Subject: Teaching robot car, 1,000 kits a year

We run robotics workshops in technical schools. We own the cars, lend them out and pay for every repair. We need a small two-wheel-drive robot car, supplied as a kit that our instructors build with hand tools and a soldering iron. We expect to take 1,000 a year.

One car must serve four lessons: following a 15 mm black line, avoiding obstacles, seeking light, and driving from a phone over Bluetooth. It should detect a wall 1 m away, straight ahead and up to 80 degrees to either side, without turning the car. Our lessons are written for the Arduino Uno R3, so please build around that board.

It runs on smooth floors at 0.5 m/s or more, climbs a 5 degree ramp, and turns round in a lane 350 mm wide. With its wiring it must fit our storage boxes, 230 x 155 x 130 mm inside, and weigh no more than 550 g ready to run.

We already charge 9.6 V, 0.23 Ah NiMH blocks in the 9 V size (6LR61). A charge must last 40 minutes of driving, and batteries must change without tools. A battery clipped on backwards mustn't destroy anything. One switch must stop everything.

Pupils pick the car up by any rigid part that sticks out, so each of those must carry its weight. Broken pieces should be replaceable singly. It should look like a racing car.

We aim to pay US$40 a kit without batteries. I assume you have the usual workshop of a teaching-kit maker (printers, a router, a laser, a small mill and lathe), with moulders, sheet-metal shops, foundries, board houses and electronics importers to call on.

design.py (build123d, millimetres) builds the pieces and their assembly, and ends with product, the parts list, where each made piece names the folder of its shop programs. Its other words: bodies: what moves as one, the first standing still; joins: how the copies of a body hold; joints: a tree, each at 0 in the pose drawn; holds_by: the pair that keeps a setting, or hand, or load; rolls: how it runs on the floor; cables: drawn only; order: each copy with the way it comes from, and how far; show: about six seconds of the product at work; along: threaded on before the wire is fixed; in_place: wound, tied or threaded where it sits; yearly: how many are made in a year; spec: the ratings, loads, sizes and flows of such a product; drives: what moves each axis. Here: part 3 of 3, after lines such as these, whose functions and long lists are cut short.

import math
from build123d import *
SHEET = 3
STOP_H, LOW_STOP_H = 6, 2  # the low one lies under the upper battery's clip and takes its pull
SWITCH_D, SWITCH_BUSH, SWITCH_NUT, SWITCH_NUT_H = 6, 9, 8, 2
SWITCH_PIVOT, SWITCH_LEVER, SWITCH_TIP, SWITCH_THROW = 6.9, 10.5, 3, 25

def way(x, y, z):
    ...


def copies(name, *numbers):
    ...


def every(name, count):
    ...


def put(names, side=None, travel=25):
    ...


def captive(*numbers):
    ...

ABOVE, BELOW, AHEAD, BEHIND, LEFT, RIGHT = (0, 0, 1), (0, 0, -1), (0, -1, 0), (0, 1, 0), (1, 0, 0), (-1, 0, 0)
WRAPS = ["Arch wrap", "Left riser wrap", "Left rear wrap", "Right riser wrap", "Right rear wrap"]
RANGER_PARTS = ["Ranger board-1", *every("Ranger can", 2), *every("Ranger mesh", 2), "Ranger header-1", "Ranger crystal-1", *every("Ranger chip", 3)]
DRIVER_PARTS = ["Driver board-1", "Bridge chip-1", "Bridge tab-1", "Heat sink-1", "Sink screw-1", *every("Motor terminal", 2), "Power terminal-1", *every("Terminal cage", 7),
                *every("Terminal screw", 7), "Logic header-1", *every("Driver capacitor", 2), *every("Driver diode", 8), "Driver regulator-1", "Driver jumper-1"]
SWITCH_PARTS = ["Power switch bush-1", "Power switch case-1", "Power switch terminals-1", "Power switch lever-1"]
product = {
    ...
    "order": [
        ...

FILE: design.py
        *(put([f"@{board}"], ABOVE, 30) for board in ("module 1", "module 2", "controller", "converter")),
        put(every("Board nut", 7), BELOW),
        put(["Radio tape-1", "Diode tape-1"], ABOVE),
        put(["Fuse tape-1"], BELOW),
        put(["Radio-1"], ABOVE),
        put(["Radio plug-1"], RIGHT, 8),
        put(["Sensor plug-1"], LEFT),
        put(["Sensor plug-2"], RIGHT),
        put([*every("Controller plug", 3), "Power plug-1"], ABOVE),
        # Each deck gets its pillars on the bench, and stands on them while it is screwed from below
        {"group": "front deck", "steps": [
            put(["Front deck-1"]),
            put(["Servo case-1", "Servo output-1"], ABOVE),
            put(every("Clamp spacer", 2), ABOVE),
            put(["Servo clamp-1"], ABOVE),
            put(every("Clamp screw", 2), ABOVE),
            put(every("Clamp nut", 2), BELOW),
            *(put([f"@module {n}"], ABOVE) for n in (3, 4, 5, 6)),
            put(copies("Board nut", 8, 9, 10, 11), BELOW),
            put(copies("Pillar screw", 8, 9, 10, 11), ABOVE),
            put(every("Pillar", 4), BELOW)]},
        put(["@front deck"], ABOVE, 40),
        put(every("Pillar screw", 4), BELOW),
        {"group": "driver", "steps": [put(DRIVER_PARTS), *captive(12, 13), put(every("Driver screw", 2), ABOVE), put(copies("Spacer", 14, 15), BELOW)]},
        {"group": "wing", "steps": [
            put(["Wing deck-1"]),
            {"put": SWITCH_PARTS, "path": [way(0, 0, -SWITCH_BUSH - 0.5), way(0, 3, -13)]},  # with the batteries' leads soldered on
            {"put": ["Power switch nut-1"], "path": [way(0, 0, SWITCH_BUSH - SHEET + 0.5), way(0, -3, 13)]},
            put(every("Fin", 2), ABOVE),
            put(["Fin nut-1"], LEFT),
            put(["Fin nut-2"], RIGHT),
            put(every("Fin screw", 2), BELOW),
            put(["@driver"], ABOVE),
            put(copies("Board nut", 12, 13), BELOW),
            put(["Pillar screw-12"], ABOVE),
            put(copies("Pillar", 5, 6, 7), BELOW)]},
        put(["@wing"], ABOVE, 40),
        put(copies("Pillar screw", 5, 6, 7), BELOW),
        put(["Logic plug-1"], ABOVE),
        put(copies("Sensor plug", 3, 4, 5, 6), BEHIND, 15),
        {"group": "servo lead", "steps": [put(["Servo plug-1"]), put(["Servo jumper plug-1"], BEHIND, 10)]},
        put(["@servo lead"], ABOVE),
        put(copies("Terminal plug", 1, 2), LEFT, 15),
        put(copies("Terminal plug", 3, 4), RIGHT, 15),
        put(copies("Terminal plug", 5, 6), AHEAD, 15),
        {"put": ["Diode-1"], "path": [way(0, 0, 4), way(0, 45, 0)]},
        put(every("Fuse", 2), BELOW),
        # The batteries go into the finished car, as they are changed: each alone, under its own tie
        {"put": ["Battery-1", "Battery clip-1"], "path": [way(0, 0, LOW_STOP_H + 0.5), way(0, 65, 0)]},
        put(["Battery-2", "Battery clip-2"], BELOW),
        {"put": every("Cable tie", 2), "in_place": "tied"},
        # The car is switched on and the servo centred before the horn goes on
        put(["Servo horn-1"], ABOVE),
        put(["Horn screw-1"], ABOVE),
        {"group": "head", "steps": [put(["Ranger foot-1"]), put(["Ranger plate-1"], AHEAD), put(RANGER_PARTS, BEHIND)]},
        put(["@head"], ABOVE),
        put(["Foot nut-1"], RIGHT, 12),
        put(["Foot nut-2"], LEFT, 12),
        put(every("Foot screw", 2), ABOVE, 35),
        put(["Ranger plug-1"], ABOVE),
        {"put": [f"{name}-1" for name in WRAPS], "in_place": "wound"},
    ],
    "show": [
        {"move": {"power switch": SWITCH_THROW}, "seconds": 0.3},
        {"move": {"roll": 180}, "seconds": 1.5},
        {"move": {"pan": 80}, "seconds": 0.7},
        {"move": {"pan": -80}, "seconds": 1.1},
        {"move": {"pan": 0}, "seconds": 0.6},
        {"move": {"roll": 60}, "seconds": 1},
        {"move": {"roll": 240, "pan": 30}, "seconds": 1.3},
    ],
    "spec": {"grams": 440, "size": [200, 138, None], "volts": 9.6},
}
